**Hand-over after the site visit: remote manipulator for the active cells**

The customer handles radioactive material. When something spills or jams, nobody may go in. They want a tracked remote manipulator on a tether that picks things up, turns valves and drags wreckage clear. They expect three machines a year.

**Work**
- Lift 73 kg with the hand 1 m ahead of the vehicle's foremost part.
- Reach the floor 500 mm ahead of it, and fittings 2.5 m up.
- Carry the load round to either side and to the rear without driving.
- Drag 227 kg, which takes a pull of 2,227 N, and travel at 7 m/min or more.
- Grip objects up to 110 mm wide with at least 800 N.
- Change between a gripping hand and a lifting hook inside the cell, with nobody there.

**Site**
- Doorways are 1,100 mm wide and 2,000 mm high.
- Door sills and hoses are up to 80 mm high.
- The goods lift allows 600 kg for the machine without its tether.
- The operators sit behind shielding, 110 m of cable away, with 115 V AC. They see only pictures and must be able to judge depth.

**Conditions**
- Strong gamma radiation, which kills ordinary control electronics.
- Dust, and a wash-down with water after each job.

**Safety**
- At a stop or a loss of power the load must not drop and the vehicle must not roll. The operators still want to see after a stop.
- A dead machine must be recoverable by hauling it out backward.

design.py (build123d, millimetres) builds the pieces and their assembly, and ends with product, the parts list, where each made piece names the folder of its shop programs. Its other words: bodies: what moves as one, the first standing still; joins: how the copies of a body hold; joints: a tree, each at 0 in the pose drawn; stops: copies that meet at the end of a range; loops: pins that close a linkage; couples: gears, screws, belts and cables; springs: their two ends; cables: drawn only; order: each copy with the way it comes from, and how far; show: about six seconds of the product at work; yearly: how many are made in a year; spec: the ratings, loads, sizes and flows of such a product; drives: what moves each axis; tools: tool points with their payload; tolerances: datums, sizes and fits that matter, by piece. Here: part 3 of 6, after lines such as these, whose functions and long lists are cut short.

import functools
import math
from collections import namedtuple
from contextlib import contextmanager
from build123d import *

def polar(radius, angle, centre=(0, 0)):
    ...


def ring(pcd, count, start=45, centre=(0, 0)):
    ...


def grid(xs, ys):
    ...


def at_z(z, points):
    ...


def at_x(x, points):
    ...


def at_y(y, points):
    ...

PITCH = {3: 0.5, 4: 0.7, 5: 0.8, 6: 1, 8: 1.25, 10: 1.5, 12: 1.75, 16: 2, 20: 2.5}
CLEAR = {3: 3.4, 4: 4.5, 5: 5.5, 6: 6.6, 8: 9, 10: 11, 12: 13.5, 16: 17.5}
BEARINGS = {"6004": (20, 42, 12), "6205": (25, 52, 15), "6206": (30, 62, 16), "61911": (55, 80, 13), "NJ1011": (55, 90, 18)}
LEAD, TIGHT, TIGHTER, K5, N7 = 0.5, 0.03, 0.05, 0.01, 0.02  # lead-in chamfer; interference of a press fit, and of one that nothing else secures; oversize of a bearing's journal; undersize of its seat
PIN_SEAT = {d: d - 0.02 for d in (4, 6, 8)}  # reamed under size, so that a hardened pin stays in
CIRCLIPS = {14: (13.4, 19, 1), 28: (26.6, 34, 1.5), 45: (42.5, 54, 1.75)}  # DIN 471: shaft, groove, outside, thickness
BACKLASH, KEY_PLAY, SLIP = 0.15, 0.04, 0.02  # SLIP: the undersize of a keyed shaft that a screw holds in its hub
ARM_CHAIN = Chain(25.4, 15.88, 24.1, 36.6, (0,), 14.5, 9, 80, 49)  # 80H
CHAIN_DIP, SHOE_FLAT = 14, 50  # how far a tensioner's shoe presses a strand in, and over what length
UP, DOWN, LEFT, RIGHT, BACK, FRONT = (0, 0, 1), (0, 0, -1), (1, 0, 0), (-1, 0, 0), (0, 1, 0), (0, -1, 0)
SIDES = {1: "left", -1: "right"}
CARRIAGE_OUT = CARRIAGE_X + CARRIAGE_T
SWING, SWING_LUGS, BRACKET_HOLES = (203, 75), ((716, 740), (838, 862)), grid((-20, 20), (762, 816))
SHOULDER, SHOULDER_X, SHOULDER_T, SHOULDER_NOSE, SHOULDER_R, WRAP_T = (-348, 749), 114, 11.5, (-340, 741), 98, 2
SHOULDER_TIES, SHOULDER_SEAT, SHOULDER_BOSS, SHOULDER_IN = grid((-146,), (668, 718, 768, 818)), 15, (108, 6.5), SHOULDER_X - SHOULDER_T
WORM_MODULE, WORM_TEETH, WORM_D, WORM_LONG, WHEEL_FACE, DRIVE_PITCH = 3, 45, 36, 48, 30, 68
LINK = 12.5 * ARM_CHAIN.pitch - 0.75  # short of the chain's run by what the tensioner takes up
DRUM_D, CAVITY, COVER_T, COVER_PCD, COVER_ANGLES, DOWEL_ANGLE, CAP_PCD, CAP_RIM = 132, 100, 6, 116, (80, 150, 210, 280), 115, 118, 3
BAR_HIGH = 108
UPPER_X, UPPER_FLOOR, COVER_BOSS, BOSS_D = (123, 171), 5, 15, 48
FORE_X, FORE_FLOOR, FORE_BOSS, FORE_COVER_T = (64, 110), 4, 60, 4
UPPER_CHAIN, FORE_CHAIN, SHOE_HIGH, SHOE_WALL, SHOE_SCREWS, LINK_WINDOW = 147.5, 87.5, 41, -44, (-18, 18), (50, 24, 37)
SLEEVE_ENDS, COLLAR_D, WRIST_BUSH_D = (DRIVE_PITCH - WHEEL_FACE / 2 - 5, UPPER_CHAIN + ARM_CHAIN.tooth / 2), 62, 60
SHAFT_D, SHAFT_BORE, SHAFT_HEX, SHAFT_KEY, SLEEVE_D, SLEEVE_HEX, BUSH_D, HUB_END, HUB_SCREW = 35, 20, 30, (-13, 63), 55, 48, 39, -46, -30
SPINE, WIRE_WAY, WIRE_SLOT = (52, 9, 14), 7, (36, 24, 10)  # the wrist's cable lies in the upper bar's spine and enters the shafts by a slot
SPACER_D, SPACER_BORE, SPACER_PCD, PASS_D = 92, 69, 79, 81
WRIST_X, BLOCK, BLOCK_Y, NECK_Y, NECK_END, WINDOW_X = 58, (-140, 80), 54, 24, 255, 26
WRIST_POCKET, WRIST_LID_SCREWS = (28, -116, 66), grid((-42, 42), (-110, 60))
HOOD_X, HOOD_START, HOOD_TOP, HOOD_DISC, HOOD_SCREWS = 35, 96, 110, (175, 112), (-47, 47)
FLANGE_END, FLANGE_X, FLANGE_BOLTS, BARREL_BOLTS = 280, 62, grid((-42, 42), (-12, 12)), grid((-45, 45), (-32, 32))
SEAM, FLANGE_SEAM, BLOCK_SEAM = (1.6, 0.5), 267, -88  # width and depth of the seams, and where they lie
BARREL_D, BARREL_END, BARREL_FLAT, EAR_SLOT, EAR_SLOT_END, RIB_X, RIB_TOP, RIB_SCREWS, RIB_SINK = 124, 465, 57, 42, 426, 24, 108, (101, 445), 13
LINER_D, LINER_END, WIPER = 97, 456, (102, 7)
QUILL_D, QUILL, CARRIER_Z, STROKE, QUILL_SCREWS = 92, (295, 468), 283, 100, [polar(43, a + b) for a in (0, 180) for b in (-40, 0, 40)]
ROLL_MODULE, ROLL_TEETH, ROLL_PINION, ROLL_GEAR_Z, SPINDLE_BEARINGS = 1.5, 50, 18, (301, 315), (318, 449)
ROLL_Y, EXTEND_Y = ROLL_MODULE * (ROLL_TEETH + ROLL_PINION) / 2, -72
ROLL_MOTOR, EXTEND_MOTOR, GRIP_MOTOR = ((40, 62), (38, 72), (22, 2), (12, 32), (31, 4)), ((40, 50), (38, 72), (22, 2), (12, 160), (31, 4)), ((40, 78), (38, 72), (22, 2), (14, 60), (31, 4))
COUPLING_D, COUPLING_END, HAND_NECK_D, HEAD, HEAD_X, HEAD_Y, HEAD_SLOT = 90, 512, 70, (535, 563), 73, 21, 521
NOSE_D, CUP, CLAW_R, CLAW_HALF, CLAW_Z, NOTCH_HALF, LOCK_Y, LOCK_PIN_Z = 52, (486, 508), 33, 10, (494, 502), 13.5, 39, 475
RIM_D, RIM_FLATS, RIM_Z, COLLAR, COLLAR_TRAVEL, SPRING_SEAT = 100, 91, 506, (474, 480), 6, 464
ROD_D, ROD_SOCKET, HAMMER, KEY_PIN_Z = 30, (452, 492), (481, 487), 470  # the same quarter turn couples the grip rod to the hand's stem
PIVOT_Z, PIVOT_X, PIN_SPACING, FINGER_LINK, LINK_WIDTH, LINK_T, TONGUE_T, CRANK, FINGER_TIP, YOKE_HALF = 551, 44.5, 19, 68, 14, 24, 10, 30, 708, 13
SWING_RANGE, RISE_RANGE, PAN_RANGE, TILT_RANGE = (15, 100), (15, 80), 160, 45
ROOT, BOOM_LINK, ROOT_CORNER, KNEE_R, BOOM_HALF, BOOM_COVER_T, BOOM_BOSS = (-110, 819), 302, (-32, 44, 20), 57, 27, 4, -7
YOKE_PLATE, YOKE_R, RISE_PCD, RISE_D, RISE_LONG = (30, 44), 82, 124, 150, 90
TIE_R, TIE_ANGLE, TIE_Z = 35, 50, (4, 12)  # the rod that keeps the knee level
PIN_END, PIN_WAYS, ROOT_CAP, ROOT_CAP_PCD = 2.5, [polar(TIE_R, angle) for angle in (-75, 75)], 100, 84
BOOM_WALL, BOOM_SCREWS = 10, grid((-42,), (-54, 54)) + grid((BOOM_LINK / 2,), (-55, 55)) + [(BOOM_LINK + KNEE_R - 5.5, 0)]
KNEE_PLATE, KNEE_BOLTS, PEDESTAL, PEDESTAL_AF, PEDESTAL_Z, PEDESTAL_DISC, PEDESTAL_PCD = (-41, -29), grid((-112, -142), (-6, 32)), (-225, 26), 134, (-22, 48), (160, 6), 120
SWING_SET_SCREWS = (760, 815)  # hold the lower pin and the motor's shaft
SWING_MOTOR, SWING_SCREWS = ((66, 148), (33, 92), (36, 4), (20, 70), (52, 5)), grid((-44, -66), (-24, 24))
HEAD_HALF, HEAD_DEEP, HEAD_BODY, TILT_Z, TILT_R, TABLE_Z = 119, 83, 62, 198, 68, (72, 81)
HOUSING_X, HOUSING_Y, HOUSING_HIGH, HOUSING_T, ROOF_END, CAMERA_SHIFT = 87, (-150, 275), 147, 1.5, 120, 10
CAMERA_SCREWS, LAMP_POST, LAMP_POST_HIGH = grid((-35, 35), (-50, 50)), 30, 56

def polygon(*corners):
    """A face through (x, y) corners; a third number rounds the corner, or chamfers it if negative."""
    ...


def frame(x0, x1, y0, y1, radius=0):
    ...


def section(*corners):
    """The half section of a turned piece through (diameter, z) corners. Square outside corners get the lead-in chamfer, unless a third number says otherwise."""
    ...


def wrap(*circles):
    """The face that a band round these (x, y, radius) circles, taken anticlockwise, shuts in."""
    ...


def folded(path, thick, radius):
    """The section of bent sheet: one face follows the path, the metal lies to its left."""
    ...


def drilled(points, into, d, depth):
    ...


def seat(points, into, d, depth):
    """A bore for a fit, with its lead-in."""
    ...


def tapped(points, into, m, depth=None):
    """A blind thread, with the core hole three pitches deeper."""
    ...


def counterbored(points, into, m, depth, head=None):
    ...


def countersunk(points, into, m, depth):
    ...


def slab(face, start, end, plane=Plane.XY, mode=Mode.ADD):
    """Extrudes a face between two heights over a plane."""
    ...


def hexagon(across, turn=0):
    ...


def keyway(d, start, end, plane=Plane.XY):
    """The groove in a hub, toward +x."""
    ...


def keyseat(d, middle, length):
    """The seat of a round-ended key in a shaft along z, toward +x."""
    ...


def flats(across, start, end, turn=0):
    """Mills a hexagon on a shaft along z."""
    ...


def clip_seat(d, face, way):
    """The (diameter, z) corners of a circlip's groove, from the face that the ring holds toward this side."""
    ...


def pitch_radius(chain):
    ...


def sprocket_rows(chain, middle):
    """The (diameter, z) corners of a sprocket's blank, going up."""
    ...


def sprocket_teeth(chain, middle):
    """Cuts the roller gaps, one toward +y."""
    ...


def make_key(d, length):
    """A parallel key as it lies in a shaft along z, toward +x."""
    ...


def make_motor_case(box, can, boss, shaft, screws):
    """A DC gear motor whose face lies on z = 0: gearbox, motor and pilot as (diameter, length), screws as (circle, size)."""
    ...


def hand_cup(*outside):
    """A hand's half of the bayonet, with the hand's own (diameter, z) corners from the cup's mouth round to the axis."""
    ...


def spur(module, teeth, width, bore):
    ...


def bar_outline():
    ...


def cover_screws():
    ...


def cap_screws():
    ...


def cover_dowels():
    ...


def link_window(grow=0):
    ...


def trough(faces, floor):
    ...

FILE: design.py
def chain_fittings(faces, floor, chain):
    """The thicker wall that carries the tensioner's screws, and the window where the chain's connecting link goes in and the chain is greased."""
    x, wall = LINK / 2, -CAVITY / 2
    slab(polygon((x - 70, wall - 1), (x + 70, wall - 1), (x + 70, wall), (x + 58, wall, 40), (x + 34, SHOE_WALL, 10), (x - 34, SHOE_WALL, 10), (x - 58, wall, 40), (x - 70, wall)), faces[0] + floor, faces[1])
    drilled([(x + at, -BAR_HIGH / 2, chain) for at in SHOE_SCREWS], BACK, 8, BAR_HIGH / 2 + SHOE_WALL)
    slab(Pos(x, LINK_WINDOW[2]) * link_window(), faces[0], faces[0] + floor, mode=Mode.SUBTRACT)


def make_window_plug():
    with BuildPart() as plug:
        slab(link_window(3), -2, 0)
        slab(link_window(0.3), 0, FORE_FLOOR)
    return plug.part


def make_upper_arm_bar():
    start, y, wide = SPINE
    with BuildPart() as bar:
        add(trough(UPPER_X, UPPER_FLOOR))
        chain_fittings(UPPER_X, UPPER_FLOOR, UPPER_CHAIN)
        drilled([(x, 0, UPPER_X[0]) for x in (0, LINK)], UP, PASS_D + 1, UPPER_FLOOR)
        seat(at_z(UPPER_X[1], cover_dowels()), DOWN, 8, 12)
        # A spine between the chain's strands; the cover closes its groove over the wrist's cable
        slab(frame(start, LINK - start, y - wide / 2, y + wide / 2, 2), UPPER_X[0] + UPPER_FLOOR, UPPER_X[1])
        slab(frame(start - 1, LINK - start + 1, y - WIRE_WAY / 2, y + WIRE_WAY / 2), UPPER_X[1] - WIRE_WAY, UPPER_X[1], mode=Mode.SUBTRACT)
    return bar.part


def forearm_bar(chained):
    floor, bolts = FORE_X[0] + FORE_FLOOR, ring(SPACER_PCD, 6, 30)
    with BuildPart() as bar:
        add(trough(FORE_X, FORE_FLOOR))
        with BuildSketch(Plane.XY.offset(FORE_BOSS)):
            with Locations((0, 0), (LINK, 0)):
                Circle(SPACER_D / 2)
        extrude(amount=FORE_X[0] - FORE_BOSS)
        seat([(LINK, 0, FORE_BOSS)], UP, WRIST_BUSH_D, floor - FORE_BOSS)
        if chained:
            chain_fittings(FORE_X, FORE_FLOOR, FORE_CHAIN)
            with BuildSketch(Plane.XY.offset(floor)):  # holds the whole length of the elbow's bush
                Circle(BOSS_D / 2)
            extrude(amount=FORE_BOSS + 20 - floor)
            seat([(0, 0, FORE_BOSS + 20)], DOWN, BUSH_D, 20)
            countersunk(at_z(floor, bolts), DOWN, 5, floor - FORE_BOSS)
        else:
            top = DRIVE_PITCH + WHEEL_FACE / 2
            with BuildSketch(Plane.XY.offset(floor)):  # the floor rises round the sleeve's hexagon
                add(wrap((0, 0, CAVITY / 2), (LINK, 0, CAVITY / 2)))
                add(frame(CAVITY / 2, LINK + CAVITY, -CAVITY / 2, CAVITY / 2, 11), mode=Mode.SUBTRACT)
            extrude(amount=top - floor)
            slab(hexagon(SLEEVE_HEX), FORE_BOSS, top, mode=Mode.SUBTRACT)
            counterbored(at_z(top, bolts), DOWN, 5, top - FORE_BOSS, top - floor)
            drilled([(31, 0, FORE_BOSS)], UP, WIRE_WAY, top - FORE_BOSS)  # cable way
    return bar.part


def make_left_forearm_bar():
    return forearm_bar(False)


def make_right_forearm_bar():
    return forearm_bar(True)


def bar_cover(thick):
    with BuildPart() as cover:
        slab(bar_outline(), 0, thick)
        countersunk(at_z(thick, cover_screws()), DOWN, 6, thick)
        drilled(at_z(0, cap_screws()), UP, 4, thick)
    return cover.part


def make_upper_arm_cover():
    """Its bosses carry the arm on the shafts' hexagons, and two dowels tie it to the bar."""
    with BuildPart() as cover:
        add(bar_cover(COVER_T))
        for x, way in ((0, 1), (LINK, -1)):
            with BuildSketch():
                with Locations((x, 0)):
                    Circle(BOSS_D / 2)
            extrude(amount=-COVER_BOSS)
            slab(Pos(x, 0) * hexagon(SHAFT_HEX), -COVER_BOSS, COVER_T, mode=Mode.SUBTRACT)
            slab(wrap((x + way * 10, 0, WIRE_WAY / 2), (x + way * (SPINE[0] + 6), SPINE[1], WIRE_WAY / 2)), COVER_T - WIRE_WAY, COVER_T, mode=Mode.SUBTRACT)  # cable way under the cap
        seat(at_z(0, cover_dowels()), UP, 8, COVER_T)
    return cover.part


def make_forearm_cover():
    with BuildPart() as cover:
        add(bar_cover(FORE_COVER_T))
        drilled([(x, 0, 0) for x in (0, LINK)], UP, PASS_D + 1, FORE_COVER_T)
    return cover.part


def make_pivot_cap():
    with BuildPart() as cap:
        revolve(section((48, 0), (DRUM_D, 0, 0), (DRUM_D, CAP_RIM, -0.8), (108, CAP_RIM), (50, 7.5, 120), (0, 7.5), (0, 4.5), (48, 4.5)), Axis.Z)
        drilled(at_z(0, ring(CAP_PCD, 3, 60)), UP, CLEAR[4], CAP_RIM)
    return cap.part


def make_seal_ring():
    """Carries the O-ring that closes the gap at a pivot. At the shoulder, the end of the bearing NJ 1011 centres it."""
    thick, bore = UPPER_X[0] - SHOULDER_X - 0.5, BEARINGS["NJ1011"][1] + 0.02
    with BuildPart() as holder:
        revolve(section((bore, 0), (DRUM_D - 2, 0), (DRUM_D - 2, thick), (PASS_D + 17, thick, 0), (PASS_D + 17, thick - 2.8), (bore, thick - 2.8)), Axis.Z)
        counterbored(at_z(thick, ring(CAP_PCD, 3, 60)), DOWN, 4, thick, 4)
    return holder.part


def make_pivot_seal():
    with BuildPart() as seal:
        Torus((PASS_D + 13) / 2, 2)
    return seal.part


def make_pivot_shaft():
    """The long chamfers lead the covers on against the chains' pull."""
    face, (z, long, wide) = UPPER_X[1] + COVER_T, WIRE_SLOT
    half = [(SHAFT_D, face, -2.5), *clip_seat(28, face, 1), (28, face + 4), (SHAFT_BORE, face + 4)]
    with BuildPart() as shaft:
        revolve(section(*half, *((c[0], -c[1], *c[2:]) for c in half[::-1])), Axis.Z)
        for way in (-1, 1):
            flats(SHAFT_HEX - 0.04, *sorted((way * (UPPER_X[1] - COVER_BOSS), way * face)))
        keyseat(SHAFT_D, *SHAFT_KEY)
        slab(frame(-wide / 2, wide / 2, z - long / 2, z + long / 2, wide / 2), 0, SHAFT_D, Plane.YZ, Mode.SUBTRACT)
        slab(frame(-4, 4, face - WIRE_WAY, face + 20, 4), 0, SHAFT_D, Plane.YZ, Mode.SUBTRACT)
    return shaft.part


def make_slot_liner():
    z, long, wide = WIRE_SLOT
    oval = lambda grow: frame(-wide / 2 - grow, wide / 2 + grow, z - long / 2 - grow, z + long / 2 + grow, wide / 2 + grow)
    with BuildPart() as liner:
        slab(oval(0.2), SHAFT_BORE / 2 - 0.5, SHAFT_D / 2 - 1, Plane.YZ)
        slab(oval(-1.5), 0, SHAFT_D, Plane.YZ, Mode.SUBTRACT)
    return liner.part


def make_wheel_hub():
    face = WHEEL_FACE / 2
    with BuildPart() as hub:
        revolve(section((SHAFT_D + 0.06, HUB_END), (SLEEVE_D, HUB_END), (SLEEVE_D, face), *clip_seat(45, face, 1), (45, face + 5), (SHAFT_D + 0.06, face + 5)), Axis.Z)
        flats(SLEEVE_HEX + TIGHT, -face, face)
        keyway(SHAFT_D, HUB_END, face + 5)
        drilled([(-SLEEVE_D / 2, 0, HUB_SCREW)], LEFT, 6, 12)
    return hub.part


def make_chain_sleeve():
    start, collar, rows = DRIVE_PITCH - WHEEL_FACE / 2, SHOULDER_X - SHOULDER_SEAT + BEARINGS["NJ1011"][2], sprocket_rows(ARM_CHAIN, UPPER_CHAIN)
    with BuildPart() as sleeve:
        revolve(section((BUSH_D, SLEEVE_ENDS[0]), (45, SLEEVE_ENDS[0]), *clip_seat(45, start, -1)[::-1], (SLEEVE_D + K5, start), (SLEEVE_D + K5, collar), (COLLAR_D, collar), (COLLAR_D, collar + 6), (ARM_CHAIN.neck, collar + 6),
                        *rows[:-1], (BUSH_D, SLEEVE_ENDS[1])), Axis.Z)
        flats(SLEEVE_HEX + TIGHT, start, start + WHEEL_FACE)
        sprocket_teeth(ARM_CHAIN, UPPER_CHAIN)
    return sleeve.part


def make_double_sprocket():
    low, high = sprocket_rows(ARM_CHAIN, FORE_CHAIN), sprocket_rows(ARM_CHAIN, UPPER_CHAIN)
    with BuildPart() as sleeve:
        revolve(section((BUSH_D, low[0][1]), *low[1:], *high[:-1], (BUSH_D, high[-1][1])), Axis.Z)
        sprocket_teeth(ARM_CHAIN, FORE_CHAIN)
        sprocket_teeth(ARM_CHAIN, UPPER_CHAIN)
    return sleeve.part


def wrist_stub(chained):
    start, end, journal, rows = WRIST_POCKET[0] + 2, FORE_X[0] + FORE_FLOOR + 0.2, SLEEVE_D - 0.06, sprocket_rows(ARM_CHAIN, FORE_CHAIN)
    top = [(ARM_CHAIN.neck, end), *rows[:-1], (SHAFT_BORE, rows[-1][1])] if chained else [(COLLAR_D, end), (COLLAR_D, end + 4), (SHAFT_BORE, end + 4)]
    with BuildPart() as stub:
        revolve(section((SHAFT_BORE, start), (journal, start), (journal, end), *top), Axis.Z)
        flats(SLEEVE_HEX - 0.04, WRIST_POCKET[0], WRIST_X, 30)
        if chained:
            sprocket_teeth(ARM_CHAIN, FORE_CHAIN)
    return stub.part


def make_wrist_bush():
    """The chain pulls on it with 20 kN, more than a ball bearing of this size bears; its flange guides the wrist sideways."""
    face, end = WRIST_X + 0.15, FORE_X[0] + FORE_FLOOR
    with BuildPart() as bush:
        revolve(section((SLEEVE_D, face), (70, face, 0), (70, FORE_BOSS, 0), (WRIST_BUSH_D + TIGHTER, FORE_BOSS), (WRIST_BUSH_D + TIGHTER, end), (SLEEVE_D, end)), Axis.Z)
    return bush.part


def make_wrist_sprocket():
    return wrist_stub(True)


def make_wrist_trunnion():
    return wrist_stub(False)


def make_elbow_spacer():
    with BuildPart() as spacer:
        revolve(section((SPACER_BORE, -FORE_BOSS), (SPACER_D, -FORE_BOSS), (SPACER_D, FORE_BOSS), (SPACER_BORE, FORE_BOSS)), Axis.Z)
        for way in (-1, 1):
            tapped(at_z(way * FORE_BOSS, ring(SPACER_PCD, 6, 30)), (0, 0, -way), 5)
    return spacer.part


def make_chain_tensioner():
    """A shoe on the chain's slack strand. It sits on the tips of two set screws, which are turned from outside and set it in by up to 10: that takes up 2.8 of chain."""
    back, face, x = SHOE_WALL + 0.5, CHAIN_DIP - pitch_radius(ARM_CHAIN) - ARM_CHAIN.plate / 2, LINK / 2
    with BuildPart() as shoe:
        slab(polygon((x - 40, back), (x + 40, back), (x + 40, face - 4, 2), (x + SHOE_FLAT / 2, face, 20), (x - SHOE_FLAT / 2, face, 20), (x - 40, face - 4, 2)), 0, SHOE_HIGH)
        drilled([(x + at, back, UPPER_CHAIN - UPPER_X[0] - UPPER_FLOOR) for at in SHOE_SCREWS], BACK, 8.2, 3)
    return shoe.part


# ---- Wrist

def make_wrist_body():
    with BuildPart() as body:
        slab(frame(-WRIST_X, WRIST_X, *BLOCK), -BLOCK_Y, BLOCK_Y, Plane.XZ)
        fillet([e for e in body.edges() if abs(abs(e.center().Y) - BLOCK_Y) < 1e-3], 4)
        slab(frame(-WRIST_X, WRIST_X, -NECK_Y, NECK_Y), BLOCK[1], NECK_END)
        slab(frame(-WRIST_POCKET[0], WRIST_POCKET[0], *WRIST_POCKET[1:], 11), 10 - BLOCK_Y, BLOCK_Y, Plane.XZ, Mode.SUBTRACT)
        slab(frame(-WINDOW_X, WINDOW_X, HOOD_START + 8, NECK_END + 20, 11), -NECK_Y, NECK_Y, Plane.XZ, Mode.SUBTRACT)
        slab(hexagon(SLEEVE_HEX), -WRIST_X, WRIST_X, Plane.YZ, Mode.SUBTRACT)
        drilled([(0, 0, HOOD_START + 10)], DOWN, 16, 45)  # M16 x 1.5, for the cable's plug
        slab(frame(-WRIST_X, WRIST_X, BLOCK_Y - SEAM[1], BLOCK_Y), BLOCK_SEAM, BLOCK_SEAM + SEAM[0], mode=Mode.SUBTRACT)
        tapped(at_z(NECK_END, FLANGE_BOLTS), DOWN, 8)
        for way in (-1, 1):
            tapped(at_y(way * NECK_Y, grid(HOOD_SCREWS, HOOD_DISC[:1])), (0, -way, 0), 5)
        tapped(at_y(-BLOCK_Y, WRIST_LID_SCREWS), BACK, 4)
        drilled(at_y(-BLOCK_Y, grid((-43, 43), (0,))), BACK, 8, BLOCK_Y - 20)
    return body.part


def make_wrist_lid():
    with BuildPart() as lid:
        slab(frame(-50, 50, WRIST_POCKET[1] - 6, WRIST_POCKET[2] + 6, 6), 0, 2)
        drilled(at_z(0, WRIST_LID_SCREWS), UP, CLEAR[4], 2)
    return lid.part


def make_motor_hood():
    """Drawn lying on its foot: y runs along the hand."""
    high = HOOD_TOP - NECK_Y
    with BuildPart() as hood:
        slab(frame(-HOOD_X, HOOD_X, HOOD_START, NECK_END, 4), 0, high)
        fillet(hood.edges().group_by(Axis.Z)[-1], 3)
        with BuildSketch():
            with Locations((0, HOOD_DISC[0])):
                Circle(HOOD_DISC[1] / 2)
            add(frame(-HOOD_X, HOOD_X, HOOD_START, NECK_END, 4))
            fillet([v for v in vertices() if abs(abs(v.X) - HOOD_X) < 1e-3 and abs(v.Y - HOOD_DISC[0]) < HOOD_DISC[1] / 2], 11)
        extrude(amount=5)
        slab(frame(5 - HOOD_X, HOOD_X - 5, HOOD_START + 4, NECK_END + 20, 11), 0, high - 4, mode=Mode.SUBTRACT)
        drilled([(x, HOOD_DISC[0], 0) for x in HOOD_SCREWS], UP, CLEAR[5], 5)
    return hood.part


def make_wrist_flange():
    corners = [(FLANGE_X, 46, 8), (HOOD_X, 78, 12), (HOOD_X, HOOD_TOP, 5)]
    half = corners + [(-x, y, r) for x, y, r in corners[::-1]]
    outline = polygon(*half, *((-x, -y, r) for x, y, r in half))
    with BuildPart() as flange:
        slab(outline, NECK_END, FLANGE_END)
        with BuildSketch(Plane.XY.offset(FLANGE_SEAM)):
            Rectangle(4 * FLANGE_X, 4 * HOOD_TOP)
            add(Face(outline.outer_wire().offset_2d(-SEAM[1])), mode=Mode.SUBTRACT)
        extrude(amount=SEAM[0], mode=Mode.SUBTRACT)
        slab(wrap((0, 0, 22), (0, ROLL_Y, 22)), NECK_END, FLANGE_END, mode=Mode.SUBTRACT)  # the roll and grip motors travel through here
        seat([(0, EXTEND_Y, NECK_END)], UP, EXTEND_MOTOR[2][0], FLANGE_END - NECK_END)
        counterbored(at_z(FLANGE_END, ring(EXTEND_MOTOR[4][0], 4, 45, (0, EXTEND_Y))), DOWN, 4, FLANGE_END - NECK_END, 13)
        counterbored(at_z(FLANGE_END, FLANGE_BOLTS), DOWN, 8, FLANGE_END - NECK_END, 10)
        drilled(at_z(NECK_END, BARREL_BOLTS), UP, CLEAR[6], FLANGE_END - NECK_END)
        drilled([(0, way * RIB_SCREWS[0], NECK_END) for way in (-1, 1)], UP, CLEAR[5], FLANGE_END - NECK_END)
    return flange.part


def make_wrist_barrel():
    ear, stop, groove = EAR_SLOT / 2, QUILL[0] + STROKE, BARREL_END - WIPER[1]
    with BuildPart() as barrel:
        revolve(section((LINER_D, FLANGE_END), (BARREL_D, FLANGE_END), (BARREL_D, BARREL_END, -2), (WIPER[0], BARREL_END), (WIPER[0], groove), (QUILL_D + 1, groove), (QUILL_D + 1, LINER_END, 0), (LINER_D, LINER_END)), Axis.Z)
        for way in (-1, 1):
            slab(frame(-BARREL_D, BARREL_D, *sorted((way * BARREL_FLAT, way * BARREL_D))), FLANGE_END, BARREL_END, mode=Mode.SUBTRACT)
            drilled([(0, way * BARREL_FLAT, RIB_SCREWS[1])], (0, -way, 0), 5, 10)
        slab(frame(-ear, ear, FLANGE_END - 20, EAR_SLOT_END, 11), -BARREL_D, 0, Plane.XZ, Mode.SUBTRACT)
        with BuildSketch(Plane.XZ):  # the lower slot ends in a tongue, which stops the carrier's ear at the end of the stroke
            add(frame(-ear, ear, FLANGE_END - 20, stop))
            with Locations(*((way * (ear - 5.5), stop) for way in (-1, 1))):
                Circle(5.5)
        extrude(amount=BARREL_D, mode=Mode.SUBTRACT)
        tapped(at_z(FLANGE_END, BARREL_BOLTS), UP, 6)
    return barrel.part


def make_quill_liner():
    """It is greased. With the quill right out, its mouth and the edges of its upper slot carry the hand's load."""
    with BuildPart() as liner:
        revolve(section((QUILL_D + 0.1, FLANGE_END), (LINER_D + TIGHTER, FLANGE_END), (LINER_D + TIGHTER, LINER_END), (QUILL_D + 0.1, LINER_END)), Axis.Z)
        for end, reach in ((EAR_SLOT_END, (-LINER_D, 0)), (QUILL[0] + STROKE + 12, (0, LINER_D))):
            slab(frame(-EAR_SLOT / 2 - 0.5, EAR_SLOT / 2 + 0.5, FLANGE_END - 20, end, 11), *reach, Plane.XZ, Mode.SUBTRACT)
    return liner.part


def make_barrel_rib():
    """Drawn lying on its foot: y runs along the hand."""
    high = RIB_TOP - BARREL_FLAT
    with BuildPart() as rib:
        slab(frame(-RIB_X, RIB_X, FLANGE_END, BARREL_END), 0, high)
        fillet(rib.edges().group_by(Axis.Z)[-1].filter_by(Axis.Y), 12)
        slab(frame(-EAR_SLOT / 2, EAR_SLOT / 2, FLANGE_END - 20, EAR_SLOT_END, 11), 0, high - 14, mode=Mode.SUBTRACT)
        counterbored([(0, RIB_SCREWS[1], high)], DOWN, 5, high, RIB_SINK)
        tapped([(0, FLANGE_END, RIB_SCREWS[0] - BARREL_FLAT)], BACK, 5)
    return rib.part


def make_quill():
    (start, end), d, bore = QUILL, QUILL_D - 0.08, BEARINGS["61911"][1] - N7
    with BuildPart() as quill:
        revolve(section((bore, start), (d, start), (d, end - 30, 0), (d - 2, end - 30), (d - 2, end - 28), (d, end - 28, 0), (d, end), (bore, end), (bore, SPINDLE_BEARINGS[1]), (74, SPINDLE_BEARINGS[1]), (74, SPINDLE_BEARINGS[0] + 13), (bore, SPINDLE_BEARINGS[0] + 13)), Axis.Z)
        slab(frame(-16, 16, start - 10, ROLL_GEAR_Z[1] + 2, 3.5), -QUILL_D, 0, Plane.XZ, Mode.SUBTRACT)  # window for the roll pinion
        tapped(at_z(start, QUILL_SCREWS), UP, 3)
    return quill.part


def make_quill_carrier():
    ear, top = EAR_SLOT / 2 - 0.1, QUILL[0]
    with BuildPart() as carrier:
        with BuildSketch(Plane.XY.offset(CARRIER_Z)):
            Circle(QUILL_D / 2 - 0.3)
            add(frame(-ear, ear, EXTEND_Y - 18, ROLL_Y + 21, 8))
            with Locations(*grid((-ear - 1.5, ear + 1.5), (-42, 42))):  # the cutter's run-out beside the ears
                Circle(3.6, mode=Mode.SUBTRACT)
        extrude(amount=top - CARRIER_Z)
        for y, motor in ((0, GRIP_MOTOR), (ROLL_Y, ROLL_MOTOR)):
            seat([(0, y, CARRIER_Z)], UP, motor[2][0], top - CARRIER_Z)
            counterbored(at_z(top, ring(motor[4][0], 4, 45, (0, y))), DOWN, 4, top - CARRIER_Z)
        drilled([(0, EXTEND_Y, CARRIER_Z)], UP, 20, top - CARRIER_Z)  # M20 x 1.5, for the extension nut
        drilled(at_z(CARRIER_Z, QUILL_SCREWS), UP, CLEAR[3], top - CARRIER_Z)
    return carrier.part


def make_extension_screw():
    with BuildPart() as screw:
        revolve(section((0, -11.9), (12, -11.9), (12, EXTEND_MOTOR[3][1]), (0, EXTEND_MOTOR[3][1])), Axis.Z)
    return screw.part


def make_extension_nut():
    """It is screwed in from the front, so that its collar takes the pull of the load."""
    with BuildPart() as nut:
        revolve(section((0, 0), (20, 0), (20, QUILL[0] - CARRIER_Z, 0), (0, QUILL[0] - CARRIER_Z)), Axis.Z)
        slab(hexagon(24), QUILL[0] - CARRIER_Z, 24)
        drilled([(0, 0, 0)], UP, 12.2, 24)
    return nut.part


def make_spindle():
    """Its cone finds a hand's cup from 8 aside."""
    tail, journal, end, (low, high) = QUILL[0] + 0.5, SPINDLE_BEARINGS[0] + 0.2, CUP[1] - 0.5, CLAW_Z
    with BuildPart() as spindle:
        revolve(section((ROD_D, tail), (45, tail), *clip_seat(45, ROLL_GEAR_Z[0], -1)[::-1], (45 + TIGHT, ROLL_GEAR_Z[0], 0), (45 + TIGHT, journal), (55 + K5, journal), (55 + K5, SPRING_SEAT), (62, SPRING_SEAT), (62, COLLAR[1]),
                        (COUPLING_D, COLLAR[1]), (COUPLING_D, CUP[0]), (NOSE_D - 0.1, CUP[0]), (NOSE_D - 0.1, end, -5), (ROD_D, end)), Axis.Z)
        with BuildSketch(Plane.XY.offset(low + 0.1)):  # the claws
            Circle(CLAW_R)
            Rectangle(2 * CLAW_HALF, 3 * CLAW_R, mode=Mode.INTERSECT)
            Circle(NOSE_D / 2 - 0.05)
            fillet([v for v in vertices() if abs(abs(v.X) - CLAW_HALF) < 1e-3 and abs(v.Y) < NOSE_D / 2], 3.2)
            Circle(ROD_D / 2, mode=Mode.SUBTRACT)
        extrude(amount=high - low - 0.1)
        keyseat(45, ROLL_GEAR_Z[0] + 8, 14)
        drilled([(0, s * LOCK_Y, COLLAR[1]) for s in SIDES], UP, 6.1, CUP[0] - COLLAR[1])
        drilled([(31, 0, KEY_PIN_Z)], RIGHT, 4, 18)
    return spindle.part


def make_release_collar():
    """A wave spring holds it forward, with its two pins in the hand; the horns of a fork push on its skirt."""
    back, web = COLLAR
    with BuildPart() as collar:
        revolve(section((62.1, back), (RIM_D, back, -1), (RIM_D, CUP[0] - 0.2), (COUPLING_D + 0.4, CUP[0] - 0.2), (COUPLING_D + 0.4, web), (62.1, web)), Axis.Z)
        drilled([(0, s * LOCK_Y, back) for s in SIDES], UP, 6, web - back)
    return collar.part

def make_roll_gear():
    """Its boss bears on the rear bearing and a circlip holds it: the two carry the pull on the hand."""
    width, long = ROLL_GEAR_Z[1] - ROLL_GEAR_Z[0], SPINDLE_BEARINGS[0] - ROLL_GEAR_Z[0]
    with BuildPart() as wheel:
        add(spur(ROLL_MODULE, ROLL_TEETH, width, 45))
        revolve(section((45, width, 0), (62, width, 0), (62, long), (45, long)), Axis.Z)
        keyway(45, 0, long)
    return wheel.part


def make_roll_pinion():
    return spur(ROLL_MODULE, ROLL_PINION, ROLL_GEAR_Z[1] - ROLL_GEAR_Z[0], 12)


def make_grip_actuator():
    with BuildPart() as case:
        add(make_motor_case(*GRIP_MOTOR))
        drilled([(0, 0, 0)], DOWN, 14.2, 50)
    return case.part


def make_grip_ram():
    with BuildPart() as ram:
        revolve(section((0, -30), (14, -30), (14, GRIP_MOTOR[3][1]), (8, GRIP_MOTOR[3][1]), (8, GRIP_MOTOR[3][1] - 16), (0, GRIP_MOTOR[3][1] - 16)), Axis.Z)
        for s in SIDES:  # spanner flats
            slab(frame(*sorted((s * 6, s * 8)), -8, 8), GRIP_MOTOR[3][1] - 8, GRIP_MOTOR[3][1], mode=Mode.SUBTRACT)
    return ram.part


# ---- Hand

def make_crosshead():
    """It hangs in a fork by its rim."""
    with BuildPart() as head:
        add(hand_cup((COUPLING_D, CUP[0]), (COUPLING_D, RIM_Z), (RIM_D, RIM_Z), (RIM_D, COUPLING_END), (HAND_NECK_D, COUPLING_END), (HAND_NECK_D, HEAD[0], 0), (10.5, HEAD[0], 0), (10.5, CUP[1], 0)))
        slab(frame(-HEAD_X, HEAD_X, -HEAD_Y, HEAD_Y, 2), *HEAD)
        slab(frame(-HEAD_X - 1, HEAD_X + 1, -LINK_T / 2 - 0.1, LINK_T / 2 + 0.1), HEAD_SLOT, HEAD[1], mode=Mode.SUBTRACT)
        drilled([(s * (PIVOT_X + k * PIN_SPACING), -HEAD_Y, PIVOT_Z) for s in SIDES for k in (0, 1)], BACK, PIN_SEAT[6], 2 * HEAD_Y)
        drilled([(0, -HEAD_Y, PIVOT_Z)], BACK, 5.5, 2 * HEAD_Y)  # lets the yoke's pin in
    return head.part


def finger_link(cranked):
    """Pivots at the origin and runs along y; its far end is a fork."""
    half = LINK_WIDTH / 2
    with BuildPart() as link:
        with BuildSketch(Plane.XY.offset(-LINK_T / 2)):
            add(wrap((0, 0, half), (0, FINGER_LINK, half)))
            if cranked:
                add(polygon((0, -half), (0, half), (-CRANK + 8, 3.5), (-CRANK, 3.5), (-CRANK, -3.5), (-CRANK + 8, -3.5)))
                with Locations((-CRANK, 0)):
                    Circle(6)
                fillet([v for v in vertices() if abs(abs(v.Y) - 3.5) < 1e-3 and v.X < 7 - CRANK or abs(v.X + half) < 1e-3 and 1 < v.Y < half], 5.5)
        extrude(amount=LINK_T)
        slab(frame(-half, half, FINGER_LINK - 28, FINGER_LINK + half), -TONGUE_T / 2 - 0.1, TONGUE_T / 2 + 0.1, mode=Mode.SUBTRACT)
        drilled([(0, y, -LINK_T / 2) for y in (0, FINGER_LINK)], UP, 6.03, LINK_T)
    return link.part


def make_crank_link():
    return finger_link(True)


def make_guide_link():
    return finger_link(False)


def make_finger():
    """The inner pin is its origin; the face that grips is x = -7."""
    half, tip = LINK_WIDTH / 2, FINGER_TIP - PIVOT_Z - FINGER_LINK
    with BuildPart() as finger:
        slab(polygon((-half, -half, 5), (PIN_SPACING + half, -half, 5), (PIN_SPACING + half, half + 2), (-1, tip, 1), (-half, tip, 1)), -LINK_T / 2, LINK_T / 2)
        for way in (-1, 1):
            slab(frame(-20, 40, -20, half + 1), *sorted((way * TONGUE_T / 2, way * LINK_T)), mode=Mode.SUBTRACT)
            slab(polygon((half + 12, way * LINK_T / 2), (tip, way * 4), (tip, way * LINK_T / 2)), -20, 40, Plane.YZ, Mode.SUBTRACT)
        drilled([(x, 0, -LINK_T / 2) for x in (0, PIN_SPACING)], UP, PIN_SEAT[6], LINK_T)
    return finger.part


def make_grip_yoke():
    with BuildPart() as yoke:
        slab(frame(-21, 21, -YOKE_HALF, YOKE_HALF, 1), -LINK_T / 2, LINK_T / 2)
        for way in (-1, 1):
            slab(frame(*sorted((way * 7.5, way * 30)), -6.05, 6.05, 3.2), -LINK_T / 2, LINK_T / 2, mode=Mode.SUBTRACT)
        drilled([(0, -YOKE_HALF, 0)], BACK, 10, 2 * YOKE_HALF)
        drilled([(0, 0, -LINK_T / 2)], UP, PIN_SEAT[4], LINK_T)
    return yoke.part


def make_grip_rod():
    """It is screwed to the ram on the bench. The stem's hammer goes through the slot in its end and turns in the window; a pin in the groove turns it with the spindle."""
    start, (back, end) = CARRIER_Z + GRIP_MOTOR[3][1], ROD_SOCKET
    with BuildPart() as rod:
        revolve(section((0, start - 13), (8, start - 13, -0.8), (8, start), (16, start), (16, back - 7), (ROD_D - 0.1, back), (ROD_D - 0.1, end), (0, end)), Axis.Z)
        slab(frame(-10.5, 10.5, HAMMER[0] - 0.5, HAMMER[1], 2.05), -ROD_D, ROD_D, Plane.XZ, Mode.SUBTRACT)
        slab(frame(-9.5, 9.5, -4.5, 4.5, 2.05), HAMMER[1] - 2, end, mode=Mode.SUBTRACT)
        slab(frame(ROD_D / 2 - 2.5, ROD_D, -2.1, 2.1), back - 7, end, mode=Mode.SUBTRACT)
    return rod.part


def make_grip_stem():
    """It stays with the jaw hand. In the fork it hangs on its collar with the jaws open, where the grip rod finds it."""
    (low, high), collar = HAMMER, ROD_SOCKET[1] + 1
    with BuildPart() as stem:
        revolve(section((0, low), (18, low), (18, high), (7.5, high), (7.5, collar), (16, collar), (16, collar + 3), (9.97, collar + 3), (9.97, PIVOT_Z + 11), (0, PIVOT_Z + 11)), Axis.Z)
        for s in SIDES:
            slab(frame(*sorted((s * 4, s * 10)), -10, 10), low, high, mode=Mode.SUBTRACT)
        drilled([(0, -5, PIVOT_Z)], BACK, PIN_SEAT[4], 10)
    return stem.part


# ---- Camera booms

def make_boom_bracket():
    """Drawn about the swing axis, with the carriage toward -x."""
    back, (low, high) = CARRIAGE_OUT - SWING[0], SWING_LUGS
    with BuildPart() as bracket:
        slab(polygon((back, -36), (36, -36, 36), (36, 36, 36), (back, 36)), low[0], high[1])
        slab(frame(back + 20, 60, low[1], high[0], 11), -40, 40, Plane.XZ, Mode.SUBTRACT)
        seat([(0, 0, low[0])], UP, SWING_MOTOR[2][0], low[1] - low[0])
        seat([(0, 0, high[1])], DOWN, SWING_MOTOR[2][0], high[1] - high[0])
        tapped(at_z(high[1], SWING_SCREWS), DOWN, 6)
        drilled(at_x(back, BRACKET_HOLES), LEFT, CLEAR[8], 20)
    return bracket.part


def make_swing_motor():
    with BuildPart() as case:
        add(make_motor_case(*SWING_MOTOR))
        slab(polygon((-76, -33, 5), (-12, -33), (-12, 33), (-76, 33, 5)), -8, 0)
        drilled(at_z(0, SWING_SCREWS), DOWN, CLEAR[6], 8)
    return case.part


def tie_pin():
    return polar(TIE_R, TIE_ANGLE, ROOT)


def boom_yoke(side):
    low, high = SWING_LUGS[0][1] + 2, SWING_LUGS[1][0] - 1
    with BuildPart() as yoke:
        with BuildSketch(Plane.XY.offset(YOKE_PLATE[0])):
            with Locations(ROOT):
                Circle(YOKE_R)
            add(frame(ROOT[0], 26, low, high))
            fillet([v for v in vertices() if ROOT[0] < v.X < 0 and min(abs(v.Y - low), abs(v.Y - high)) < 1e-3], 3.5)
        extrude(amount=YOKE_PLATE[1] - YOKE_PLATE[0])
        slab(frame(-26, 26, low, high), -26, YOKE_PLATE[0])
        seat([(*ROOT, YOKE_PLATE[1])], DOWN, 50, 14)
        counterbored(at_z(YOKE_PLATE[0], ring(RISE_PCD, 4, 20, ROOT)), UP, 6, 14)
        drilled([(*tie_pin(), YOKE_PLATE[0])], UP, 14, 14)
        seat([(0, high, 0)], FRONT, 20, high - low)
        keyway(20, -high, -low, Plane.XZ)
        drilled([(0, z, -26) for z in SWING_SET_SCREWS], UP, 6, 18)
        if side < 0:
            mirror(about=Plane.YZ, mode=Mode.REPLACE)
    return yoke.part


def make_left_boom_yoke():
    return boom_yoke(1)


def make_right_boom_yoke():
    return boom_yoke(-1)


def make_swing_bush():
    high = SWING_LUGS[0][1] - SWING_LUGS[0][0]
    with BuildPart() as bush:
        revolve(section((20.05, 0), (36 + TIGHT, 0), (36 + TIGHT, high), (44, high, 0), (44, high + 1.9, 0), (20.05, high + 1.9)), Axis.Z)
    return bush.part


def make_rise_motor():
    """The drum at the boom's root; its face lies on z = 0 and its motor stands out behind."""
    with BuildPart() as drum:
        revolve(section((25.2, 4, 0), (49.95, 4), (49.95, 0), (RISE_D, 0), (RISE_D, 8 - RISE_LONG, 0), (RISE_D - 2, 8 - RISE_LONG), (RISE_D - 2, 7 - RISE_LONG), (RISE_D, 7 - RISE_LONG, 0), (RISE_D, -RISE_LONG, -2), (0, -RISE_LONG), (0, -12), (25.2, -12)), Axis.Z)
        revolve(Pos(0, -46) * section((0, -RISE_LONG - 82), (33, -RISE_LONG - 82, 2), (33, -RISE_LONG - 8), (42, -RISE_LONG - 8), (42, -RISE_LONG), (0, -RISE_LONG)), Axis((0, -46, 0), UP))
        with Locations(*at_z(-RISE_LONG, ring(128, 6, 0)), (0, 8, -RISE_LONG)):
            Cylinder(4, 5)
        drilled(at_z(0, ring(RISE_PCD, 4, 20) + ring(RISE_PCD, 4, 70)), DOWN, 6, 15)
    return drum.part


def make_rise_shaft():
    reach = YOKE_PLATE[1] + BOOM_HALF - 6
    with BuildPart() as shaft:
        revolve(section((0, -11.9), (25 - SLIP, -11.9), (25 - SLIP, reach), (8, reach), (8, reach - 20), (0, reach - 20)), Axis.Z)
        with Locations((0, 0, reach - 27)):
            add(make_key(25, 28))
    return shaft.part


def boom_outline(inset=0):
    x, y, radius = ROOT_CORNER
    return wrap((x, -y, radius - inset), (BOOM_LINK, 0, KNEE_R - inset), (x, y, radius - inset))


def make_boom_link():
    top = BOOM_HALF - BOOM_COVER_T
    with BuildPart() as link:
        slab(boom_outline(), -BOOM_HALF, top)
        slab(boom_outline(BOOM_WALL), 3 - BOOM_HALF, top, mode=Mode.SUBTRACT)
        for x, end in ((0, top - 3), (BOOM_LINK, BOOM_BOSS)):
            with BuildSketch(Plane.XY.offset(-BOOM_HALF)):
                with Locations((x, 0)):
                    Circle(23)
            extrude(amount=end + BOOM_HALF)
        seat([(0, 0, top - 3)], DOWN, 25, top + BOOM_HALF - 9)
        slab(frame(0, 18.7, -4, 4, 3.1), 18 - BOOM_HALF, top, mode=Mode.SUBTRACT)  # milled keyway
        countersunk([(0, 0, -BOOM_HALF)], UP, 8, 6)
        seat([(BOOM_LINK, 0, -BOOM_HALF)], UP, 30, BOOM_BOSS + BOOM_HALF)
        tapped(at_z(top, BOOM_SCREWS), DOWN, 4)
        drilled(at_z(-BOOM_HALF, PIN_WAYS), UP, 20, 3)  # the tie rod's eye is guided on to its pin and secured through one of these
        drilled(at_z(-BOOM_HALF, ring(ROOT_CAP_PCD, 3, 0)), UP, 4, 3)
    return link.part


def make_boom_cover():
    with BuildPart() as cover:
        slab(boom_outline(), 0, BOOM_COVER_T)
        drilled([(0, 0, 0)], UP, 33, BOOM_COVER_T)
        drilled([(BOOM_LINK, 0, 0)], UP, 56, BOOM_COVER_T)
        with BuildSketch():  # the fixed pin of the tie rod passes here; two slots, so that it serves both booms
            for way in (-1, 1):
                ends = [way * (180 - TIE_ANGLE - rise + more) for rise, more in zip(RISE_RANGE, (3, -3))]
                SlotArc(Edge.make_three_point_arc(polar(TIE_R, ends[0]), polar(TIE_R, sum(ends) / 2), polar(TIE_R, ends[1])), 16)
        extrude(amount=BOOM_COVER_T, mode=Mode.SUBTRACT)
        countersunk(at_z(BOOM_COVER_T, BOOM_SCREWS), DOWN, 4, BOOM_COVER_T)
        drilled(at_z(0, ring(70, 3, 60, (BOOM_LINK, 0))), UP, 4, BOOM_COVER_T)
    return cover.part


def make_knee_cap():
    with BuildPart() as cap:
        with BuildSketch():
            Circle(42)
        extrude(amount=2)
        drilled(at_z(0, ring(70, 3, 60)), UP, CLEAR[4], 2)
    return cap.part


def make_root_cap():
    with BuildPart() as cap:
        with BuildSketch():
            Circle(ROOT_CAP / 2)
            Circle(10, mode=Mode.SUBTRACT)
        extrude(amount=2)
        drilled(at_z(0, ring(ROOT_CAP_PCD, 3, 0)), UP, CLEAR[4], 2)
    return cap.part


def make_knee_shaft():
    start, end = KNEE_PLATE[0] + 0.5, TIE_Z[0] - 1
    with BuildPart() as shaft:
        revolve(section((0, start), (24.96, start), (24.96, end), (0, end)), Axis.Z)
        flats(20.96, start, KNEE_PLATE[1])
        flats(20.96, BOOM_BOSS + 0.5, end)
        drilled([(0, 0, start)], UP, 8, end - start)
    return shaft.part


def make_knee_crank():
    with BuildPart() as crank:
        slab(wrap((0, 0, 21), (*polar(TIE_R, 90), 10)), 0, 10)
        slab(hexagon(21, 90 - TIE_ANGLE), 0, 10, mode=Mode.SUBTRACT)
        drilled([(0, TIE_R, 0)], UP, 8, 10)
    return crank.part


def make_tie_rod():
    with BuildPart() as rod:
        with BuildSketch():
            with Locations((0, 0), (BOOM_LINK, 0)):
                Circle(10)
            add(frame(0, BOOM_LINK, -8, 8))
            fillet([v for v in vertices() if abs(abs(v.Y) - 8) < 1e-3], 6)
        extrude(amount=TIE_Z[1] - TIE_Z[0])
        drilled([(x, 0, 0) for x in (0, BOOM_LINK)], UP, 12, TIE_Z[1] - TIE_Z[0])
    return rod.part


def make_tie_pin():
    with BuildPart() as pin:
        revolve(section((0, PIN_END), (9.96, PIN_END, -1.5), (9.96, TIE_Z[1] + 0.3), (15, TIE_Z[1] + 0.3), (15, YOKE_PLATE[0]), (14 + TIGHTER, YOKE_PLATE[0]), (14 + TIGHTER, YOKE_PLATE[1] - 1), (0, YOKE_PLATE[1] - 1)), Axis.Z)
        tapped([(0, 0, PIN_END)], UP, 5, 11)
    return pin.part


def make_knee_plate():
    with BuildPart() as plate:
        slab(polygon((38, -38, 37), (38, 38, 37), (-156, PEDESTAL_Z[1], 3), (-156, PEDESTAL_Z[0], 3)), 0, KNEE_PLATE[1] - KNEE_PLATE[0])
        slab(hexagon(21), 0, 20, mode=Mode.SUBTRACT)
        drilled(at_z(0, KNEE_BOLTS), UP, CLEAR[8], 20)
    return plate.part


def make_pedestal():
    """Drawn about the pan axis, with the knee toward +x and the knee plate toward -y; turned over, it serves the other boom."""
    half, reach, side = (PEDESTAL_Z[1] - PEDESTAL_Z[0]) / 2, -PEDESTAL[0] - 97, KNEE_PLATE[1] - PEDESTAL[1]
    a, b = PEDESTAL_AF / 2, PEDESTAL_AF / 2 * math.tan(math.pi / 8)
    with BuildPart() as block:
        slab(polygon((b, -a), (b + a + side, side, 11), (reach, side), (reach, side + 34, 4), (a, side + 34, 11), (a, b), (b, a), (-b, a), (-a, b), (-a, -b), (-b, -a)), -half, half)
        drilled([(0, 0, -half)], UP, 100, 2 * half)
        drilled(at_z(-half, ring(PEDESTAL_PCD, 4, 0)), UP, CLEAR[6], 2 * half)
        tapped([(x - PEDESTAL[0], side, z - sum(PEDESTAL_Z) / 2) for x, z in KNEE_BOLTS], BACK, 8)
        drilled([(*polar(a, 225), z) for z in (-17, 17)], (1, 1, 0), 16, 20)
        drilled([(*polar(a, 45), 0)], (-1, -1, 0), 16, 20)
    return block.part


def make_plug_plate():
    with BuildPart() as plate:
        slab(frame(-32, 32, -26, 26, 3), 0, 2)
        drilled([(x, 0, 0) for x in (-17, 17)], UP, 16.5, 2)
    return plate.part


def make_pedestal_disc():
    with BuildPart() as disc:
        with BuildSketch():
            Circle(PEDESTAL_DISC[0] / 2)
            Circle(20, mode=Mode.SUBTRACT)
        extrude(amount=PEDESTAL_DISC[1])
        drilled(at_z(0, ring(PEDESTAL_PCD, 4, 0)), UP, CLEAR[6], PEDESTAL_DISC[1])
    return disc.part


# ---- Pan and tilt heads, cameras and lamps; they look toward -y

def make_head_foot():
    with BuildPart() as foot:
        revolve(section((24, 0), (150, 0), (150, 10, 3), (88, 10, 6), (88, HEAD_BODY - 1), (40, HEAD_BODY - 1), (40, HEAD_BODY + 30), (24, HEAD_BODY + 30)), Axis.Z)
        drilled(at_z(0, ring(PEDESTAL_PCD, 4, 0)), UP, 6, 10)
    return foot.part


def make_head_body():
    with BuildPart() as body:
        with BuildSketch(Plane.YZ.offset(-HEAD_HALF)):
            add(wrap((3 - HEAD_DEEP, HEAD_BODY + 3, 3), (HEAD_DEEP - 3, HEAD_BODY + 3, 3), (HEAD_DEEP - 60, TILT_Z - 45, 60), (0, TILT_Z, TILT_R), (60 - HEAD_DEEP, TILT_Z - 45, 60)))
        extrude(amount=2 * HEAD_HALF)
        slab(frame(-HEAD_HALF - 1, HEAD_HALF + 1, -HEAD_DEEP - 1.5, HEAD_DEEP + 1.5, 3), HEAD_BODY, HEAD_BODY + 28)  # the lower cover's band
        for way in (-1, 1):
            with Locations(*(Pos(x, way * (HEAD_DEEP + 1.5), HEAD_BODY + 20) * Rot(90, 0, 0) for x in (-108, 0, 108))):
                Cylinder(3.5, 4)
            with Locations(Pos(0, way * HEAD_DEEP, TILT_Z - 50)):
                Box(70, 3, 12)
        drilled([(0, 0, HEAD_BODY)], UP, 40.2, 31)
        drilled([(-HEAD_HALF - 1, 0, TILT_Z)], LEFT, 20.2, 2 * HEAD_HALF + 2)
    return body.part


def make_head_table():
    outer = HEAD_HALF + 9
    with BuildPart() as table:
        slab(folded([(outer, -40), (outer, TABLE_Z[1]), (-outer, TABLE_Z[1]), (-outer, -40)], 7, 4), -80, 80, Plane.XZ)
        slab(polygon((-80, 90), (-80, 25, 50), (-40, -30, 45), (40, -30, 45), (80, 25, 50), (80, 90)), -outer, outer, Plane.YZ, Mode.INTERSECT)
        revolve(Rot(0, 90, 0) * section((0, -outer - 16), (14, -outer - 16), (14, -outer - 9), (34, -outer - 9), (34, -outer), (20, -outer), (20, outer), (34, outer), (34, outer + 9), (14, outer + 9), (14, outer + 16), (0, outer + 16)), Axis.X)
        drilled([(x + s * CAMERA_SHIFT, y, TABLE_Z[1]) for x, y in CAMERA_SCREWS for s in SIDES], DOWN, 6, 7)
        with Locations(*((s * outer, 0, 45) for s in SIDES)):  # rating plates
            Box(2, 50, 14)
    return table.part


def make_camera_tray():
    with BuildPart() as tray:
        slab(folded([(-HOUSING_X, HOUSING_HIGH - HOUSING_T), (-HOUSING_X, 0), (HOUSING_X, 0), (HOUSING_X, HOUSING_HIGH - HOUSING_T)], HOUSING_T, 2), -HOUSING_Y[1], -HOUSING_Y[0], Plane.XZ)
        drilled(at_z(0, CAMERA_SCREWS), UP, CLEAR[6], HOUSING_T)
        drilled([(0, y, 0) for y in (130, 220)], UP, CLEAR[6], HOUSING_T)
        drilled([(0, LAMP_POST, 0)], UP, 18, HOUSING_T)  # for the lamp's screw
    return tray.part


def make_camera_roof():
    with BuildPart() as roof:
        slab(frame(-HOUSING_X, HOUSING_X, HOUSING_Y[0], ROOF_END), 0, HOUSING_T)
        drilled([(0, LAMP_POST, 0)], UP, CLEAR[8], HOUSING_T)
    return roof.part


def make_camera_mask():
    """The front plate, with a window shaped like a television screen."""
    with BuildPart() as mask:
        slab(frame(HOUSING_T - HOUSING_X, HOUSING_X - HOUSING_T, HOUSING_T, HOUSING_HIGH - HOUSING_T, 2), 0, HOUSING_T)
        slab(screen(0), 0, HOUSING_T, mode=Mode.SUBTRACT)
    return mask.part


def screen(grow):
    x, y, middle = 42 + grow, 56 + grow, HOUSING_HIGH / 2 - 3
    return polygon((-x, middle - y, 6), (x, middle - y, 6), (x + 12, middle, 130), (x, middle + y, 6), (-x, middle + y, 6), (-x - 12, middle, 130))


def make_camera():
    axis = HOUSING_HIGH / 2 - 3
    with BuildPart() as camera:
        slab(frame(-62, 62, 75, HOUSING_Y[1] - 4, 5), HOUSING_T, 122)
        revolve(Pos(0, 0, axis) * Rot(90, 0, 0) * section((0, -76), (60, -76), (60, -50), (92, -50), (92, 20), (84, 20), (84, 26), (96, 26), (96, 80), (86, 80), (86, 118), (70, 118), (70, 108), (0, 108)), Axis((0, 0, axis), BACK))
        with Locations((0, 120, 122), (0, 215, 122)):
            Box(70, 44, 8)
        drilled([(0, y, HOUSING_T) for y in (130, 220)], UP, 6, 14)
        drilled([(x, HOUSING_Y[1] - 4, 60) for x in (-28, 28)], FRONT, 16, 8)
    return camera.part


def make_lens_hood():
    with BuildPart() as hood:
        slab(screen(-0.3), -4, 30)
        slab(screen(-2.5), 0, 30, mode=Mode.SUBTRACT)
        drilled([(0, HOUSING_HIGH / 2 - 3, -4)], UP, 86, 4)
    return hood.part


def make_lens_glass():
    with BuildPart() as glass:
        revolve(section((0, 0), (70, 0, 0), (70, 3, 0), (36, 8, 60), (0, 8)), Axis.Z)
    return glass.part


def make_lamp_post():
    with BuildPart() as post:
        revolve(section((0, 0), (24, 0), (24, LAMP_POST_HIGH), (0, LAMP_POST_HIGH)), Axis.Z)
        drilled([(0, 0, 0)], UP, CLEAR[8], LAMP_POST_HIGH)
    return post.part


def make_lamp():
    """It stands on its swivel at the origin."""
    tilt = Pos(0, 0, 16) * Rot(93, 0, 0)
    with BuildPart() as lamp:
        revolve(section((0, 0), (24, 0), (24, 30, 5), (0, 30)), Axis.Z)
        revolve(tilt * section((0, 5), (22, 5), (22, 22), (50, 24, 6), (78, 125), (0, 125)), Axis(tilt.position, tilt.z_axis.direction))
        hood = polygon((-43, -30, 8), (0, -46, 70), (43, -30, 8), (43, 30, 8), (0, 46, 70), (-43, 30, 8))
        slab(hood, 120, 186, Plane(tilt))
        drilled([(tilt * Pos(0, 0, 186)).position], -tilt.z_axis.direction, 76, 10)
        drilled([(0, 0, 0)], UP, 8, 18)
    return lamp.part


def make_lamp_glass():
    with BuildPart() as glass:
        revolve(section((0, 0), (76, 0, 0), (76, 4, 0), (36, 9, 70), (0, 9)), Axis.Z)
    return glass.part


# ---- Where each copy stands, which body carries it, and in what order it goes in
# Socket screws are of class 10.9 or better and go in with medium thread locker; gears, screws, chains and bushes are greased.

WHITE, GREY, BLACK = "#e9e7e0 paint", "#8b8d8c paint", "#2b2c2e paint"
STEEL, S355, C45, ALLOY, STAINLESS, ALUMINIUM, SHEET_ALUMINIUM = "mild steel S235", "structural steel S355", "steel C45", "alloy steel 42CrMo4", "stainless steel 304", "aluminium 6061-T6", "aluminium 5052-H32"
pieces, places, bodies, joins, joints, couples, loops, stops, springs, drives, cables, benches = {}, {}, {"hull": []}, [], [], [], [], [], [], [], [], [[]]


def made(material, finish, *names):
    for name in names:
        pieces[name] = {"folder": name.lower().replace(" ", "_"), "material": material, "finish": finish}


def bought(name, what, material, finish, grams, threads=()):
    pieces[name] = {"bought": what, "material": material, "finish": finish, "grams": grams, **({"threads": list(threads)} if threads else {})}


def threads(points, into, m, depth, male=False, pitch=None):
    return [{"male": male, "d": m, "pitch": pitch or PITCH[m], "from": list(p), "to": list(Vector(p) + Vector(into) * depth)} for p in points]


def spot(at, point=(0, 0, 0)):
    return [round(v, 4) for v in (at * Pos(*point)).position]


def heading(at, way=UP):
    return [round(v, 6) for v in (at * Pos(*way)).position - at.position]


def handed(side, at, about="X"):
    """The place on the right side (side = -1) that mirrors one on the left, for a piece that is symmetric across this axis of its own."""
    plane, flip = Plane(at), lambda v: Vector(-v.X, v.Y, v.Z)
    return at if side > 0 else Location(Plane(flip(plane.origin), flip(plane.x_dir) * (-1 if about == "X" else 1), flip(plane.z_dir) * (-1 if about == "Z" else 1)))


def copy(piece, at, body):
    places.setdefault(piece, []).append(at)
    bodies.setdefault(body, []).append(f"{piece}-{len(places[piece])}")
    return bodies[body][-1]


def step(copies, way, travel, then=(), **how):
    """The copies come from this way, or before that along the further moves of then."""
    moves = {"path": [[round(v * travel, 3) for v in way], *map(list, then)]} if then else {"from": list(way), "travel": travel}
    benches[-1].append({"put": list(copies), **(how if how or not benches[-1] else moves)})


def put(piece, at, body, way=UP, travel=150, then=(), **held):
    """One copy, which comes from this side of its own frame; held names its joins: press=..., weld=[...]."""
    name = copy(piece, at, body)
    step([name], heading(at, way), travel, then)
    for kind, others in held.items():
        joins.extend([name, other, kind] for other in ([others] if isinstance(others, str) else others))
    return name


def unit(at, parts, way=UP, travel=150):
    """The parts of one bought unit, as (piece, body) or (piece, body, place in the unit), put in together."""
    names = [copy(p[0], at * p[2] if len(p) > 2 else at, p[1]) for p in parts]
    step(names, heading(at, way), travel)
    return names


@contextmanager
def aside(name, way, travel, **how):
    """What is put inside this block is built on the bench, and then fitted as one."""
    benches.append([])
    yield
    steps = benches.pop()
    benches[-1].append({"group": name, "steps": steps})
    fitted = {"path": way} if travel is None else {"from": list(way), "travel": travel, **how}
    benches[-1].append({"put": ["@" + name], **(fitted if any("put" in s for s in benches[-1]) else {})})


STANDARDS = {"Cap screw": "ISO4762", "Sunk screw": "ISO10642", "Button screw": "ISO7380", "Hex bolt": "ISO4017", "Set screw": "ISO4026"}


def screws(kind, m, length, at, points, into, body, side=1, base=Location(), then=()):
    name = f"{kind} M{m}x{length}"
    pieces[name] = {"bought": f"{STANDARDS[kind]} M{m}x{length}"}
    spots = [base * handed(side, at * Location(Plane(p, z_dir=-Vector(into)))) for p in points]
    names = [copy(name, place, body) for place in spots]
    step(names, heading(spots[0]), length + 2, then)
    return names


def nut(m, at, body, travel=25, then=()):
    pieces[f"Nut M{m}"] = {"bought": f"ISO4032 M{m}"}
    return put(f"Nut M{m}", at, body, travel=travel, then=then)


def lock_nut(at, body, then=()):
    pieces["Lock nut"] = {"bought": "ISO7040 M16"}
    return put("Lock nut", at, body, travel=25, then=then)


def circlip(d, at, body, shaft, travel=40):
    """The ring holds what ends at z = 0 of this place."""
    bought(f"Circlip {d}", f"external circlip DIN 471 {d} x {CIRCLIPS[d][2]}", "spring steel", "blackened steel", round(d * d / 290, 1))
    return put(f"Circlip {d}", at * Pos(0, 0, 0.05), body, travel=travel, snap=shaft)


def washer(m, at, body):
    pieces[f"Washer M{m}"] = {"bought": f"ISO7089 M{m}"}
    return put(f"Washer M{m}", at, body, travel=25)
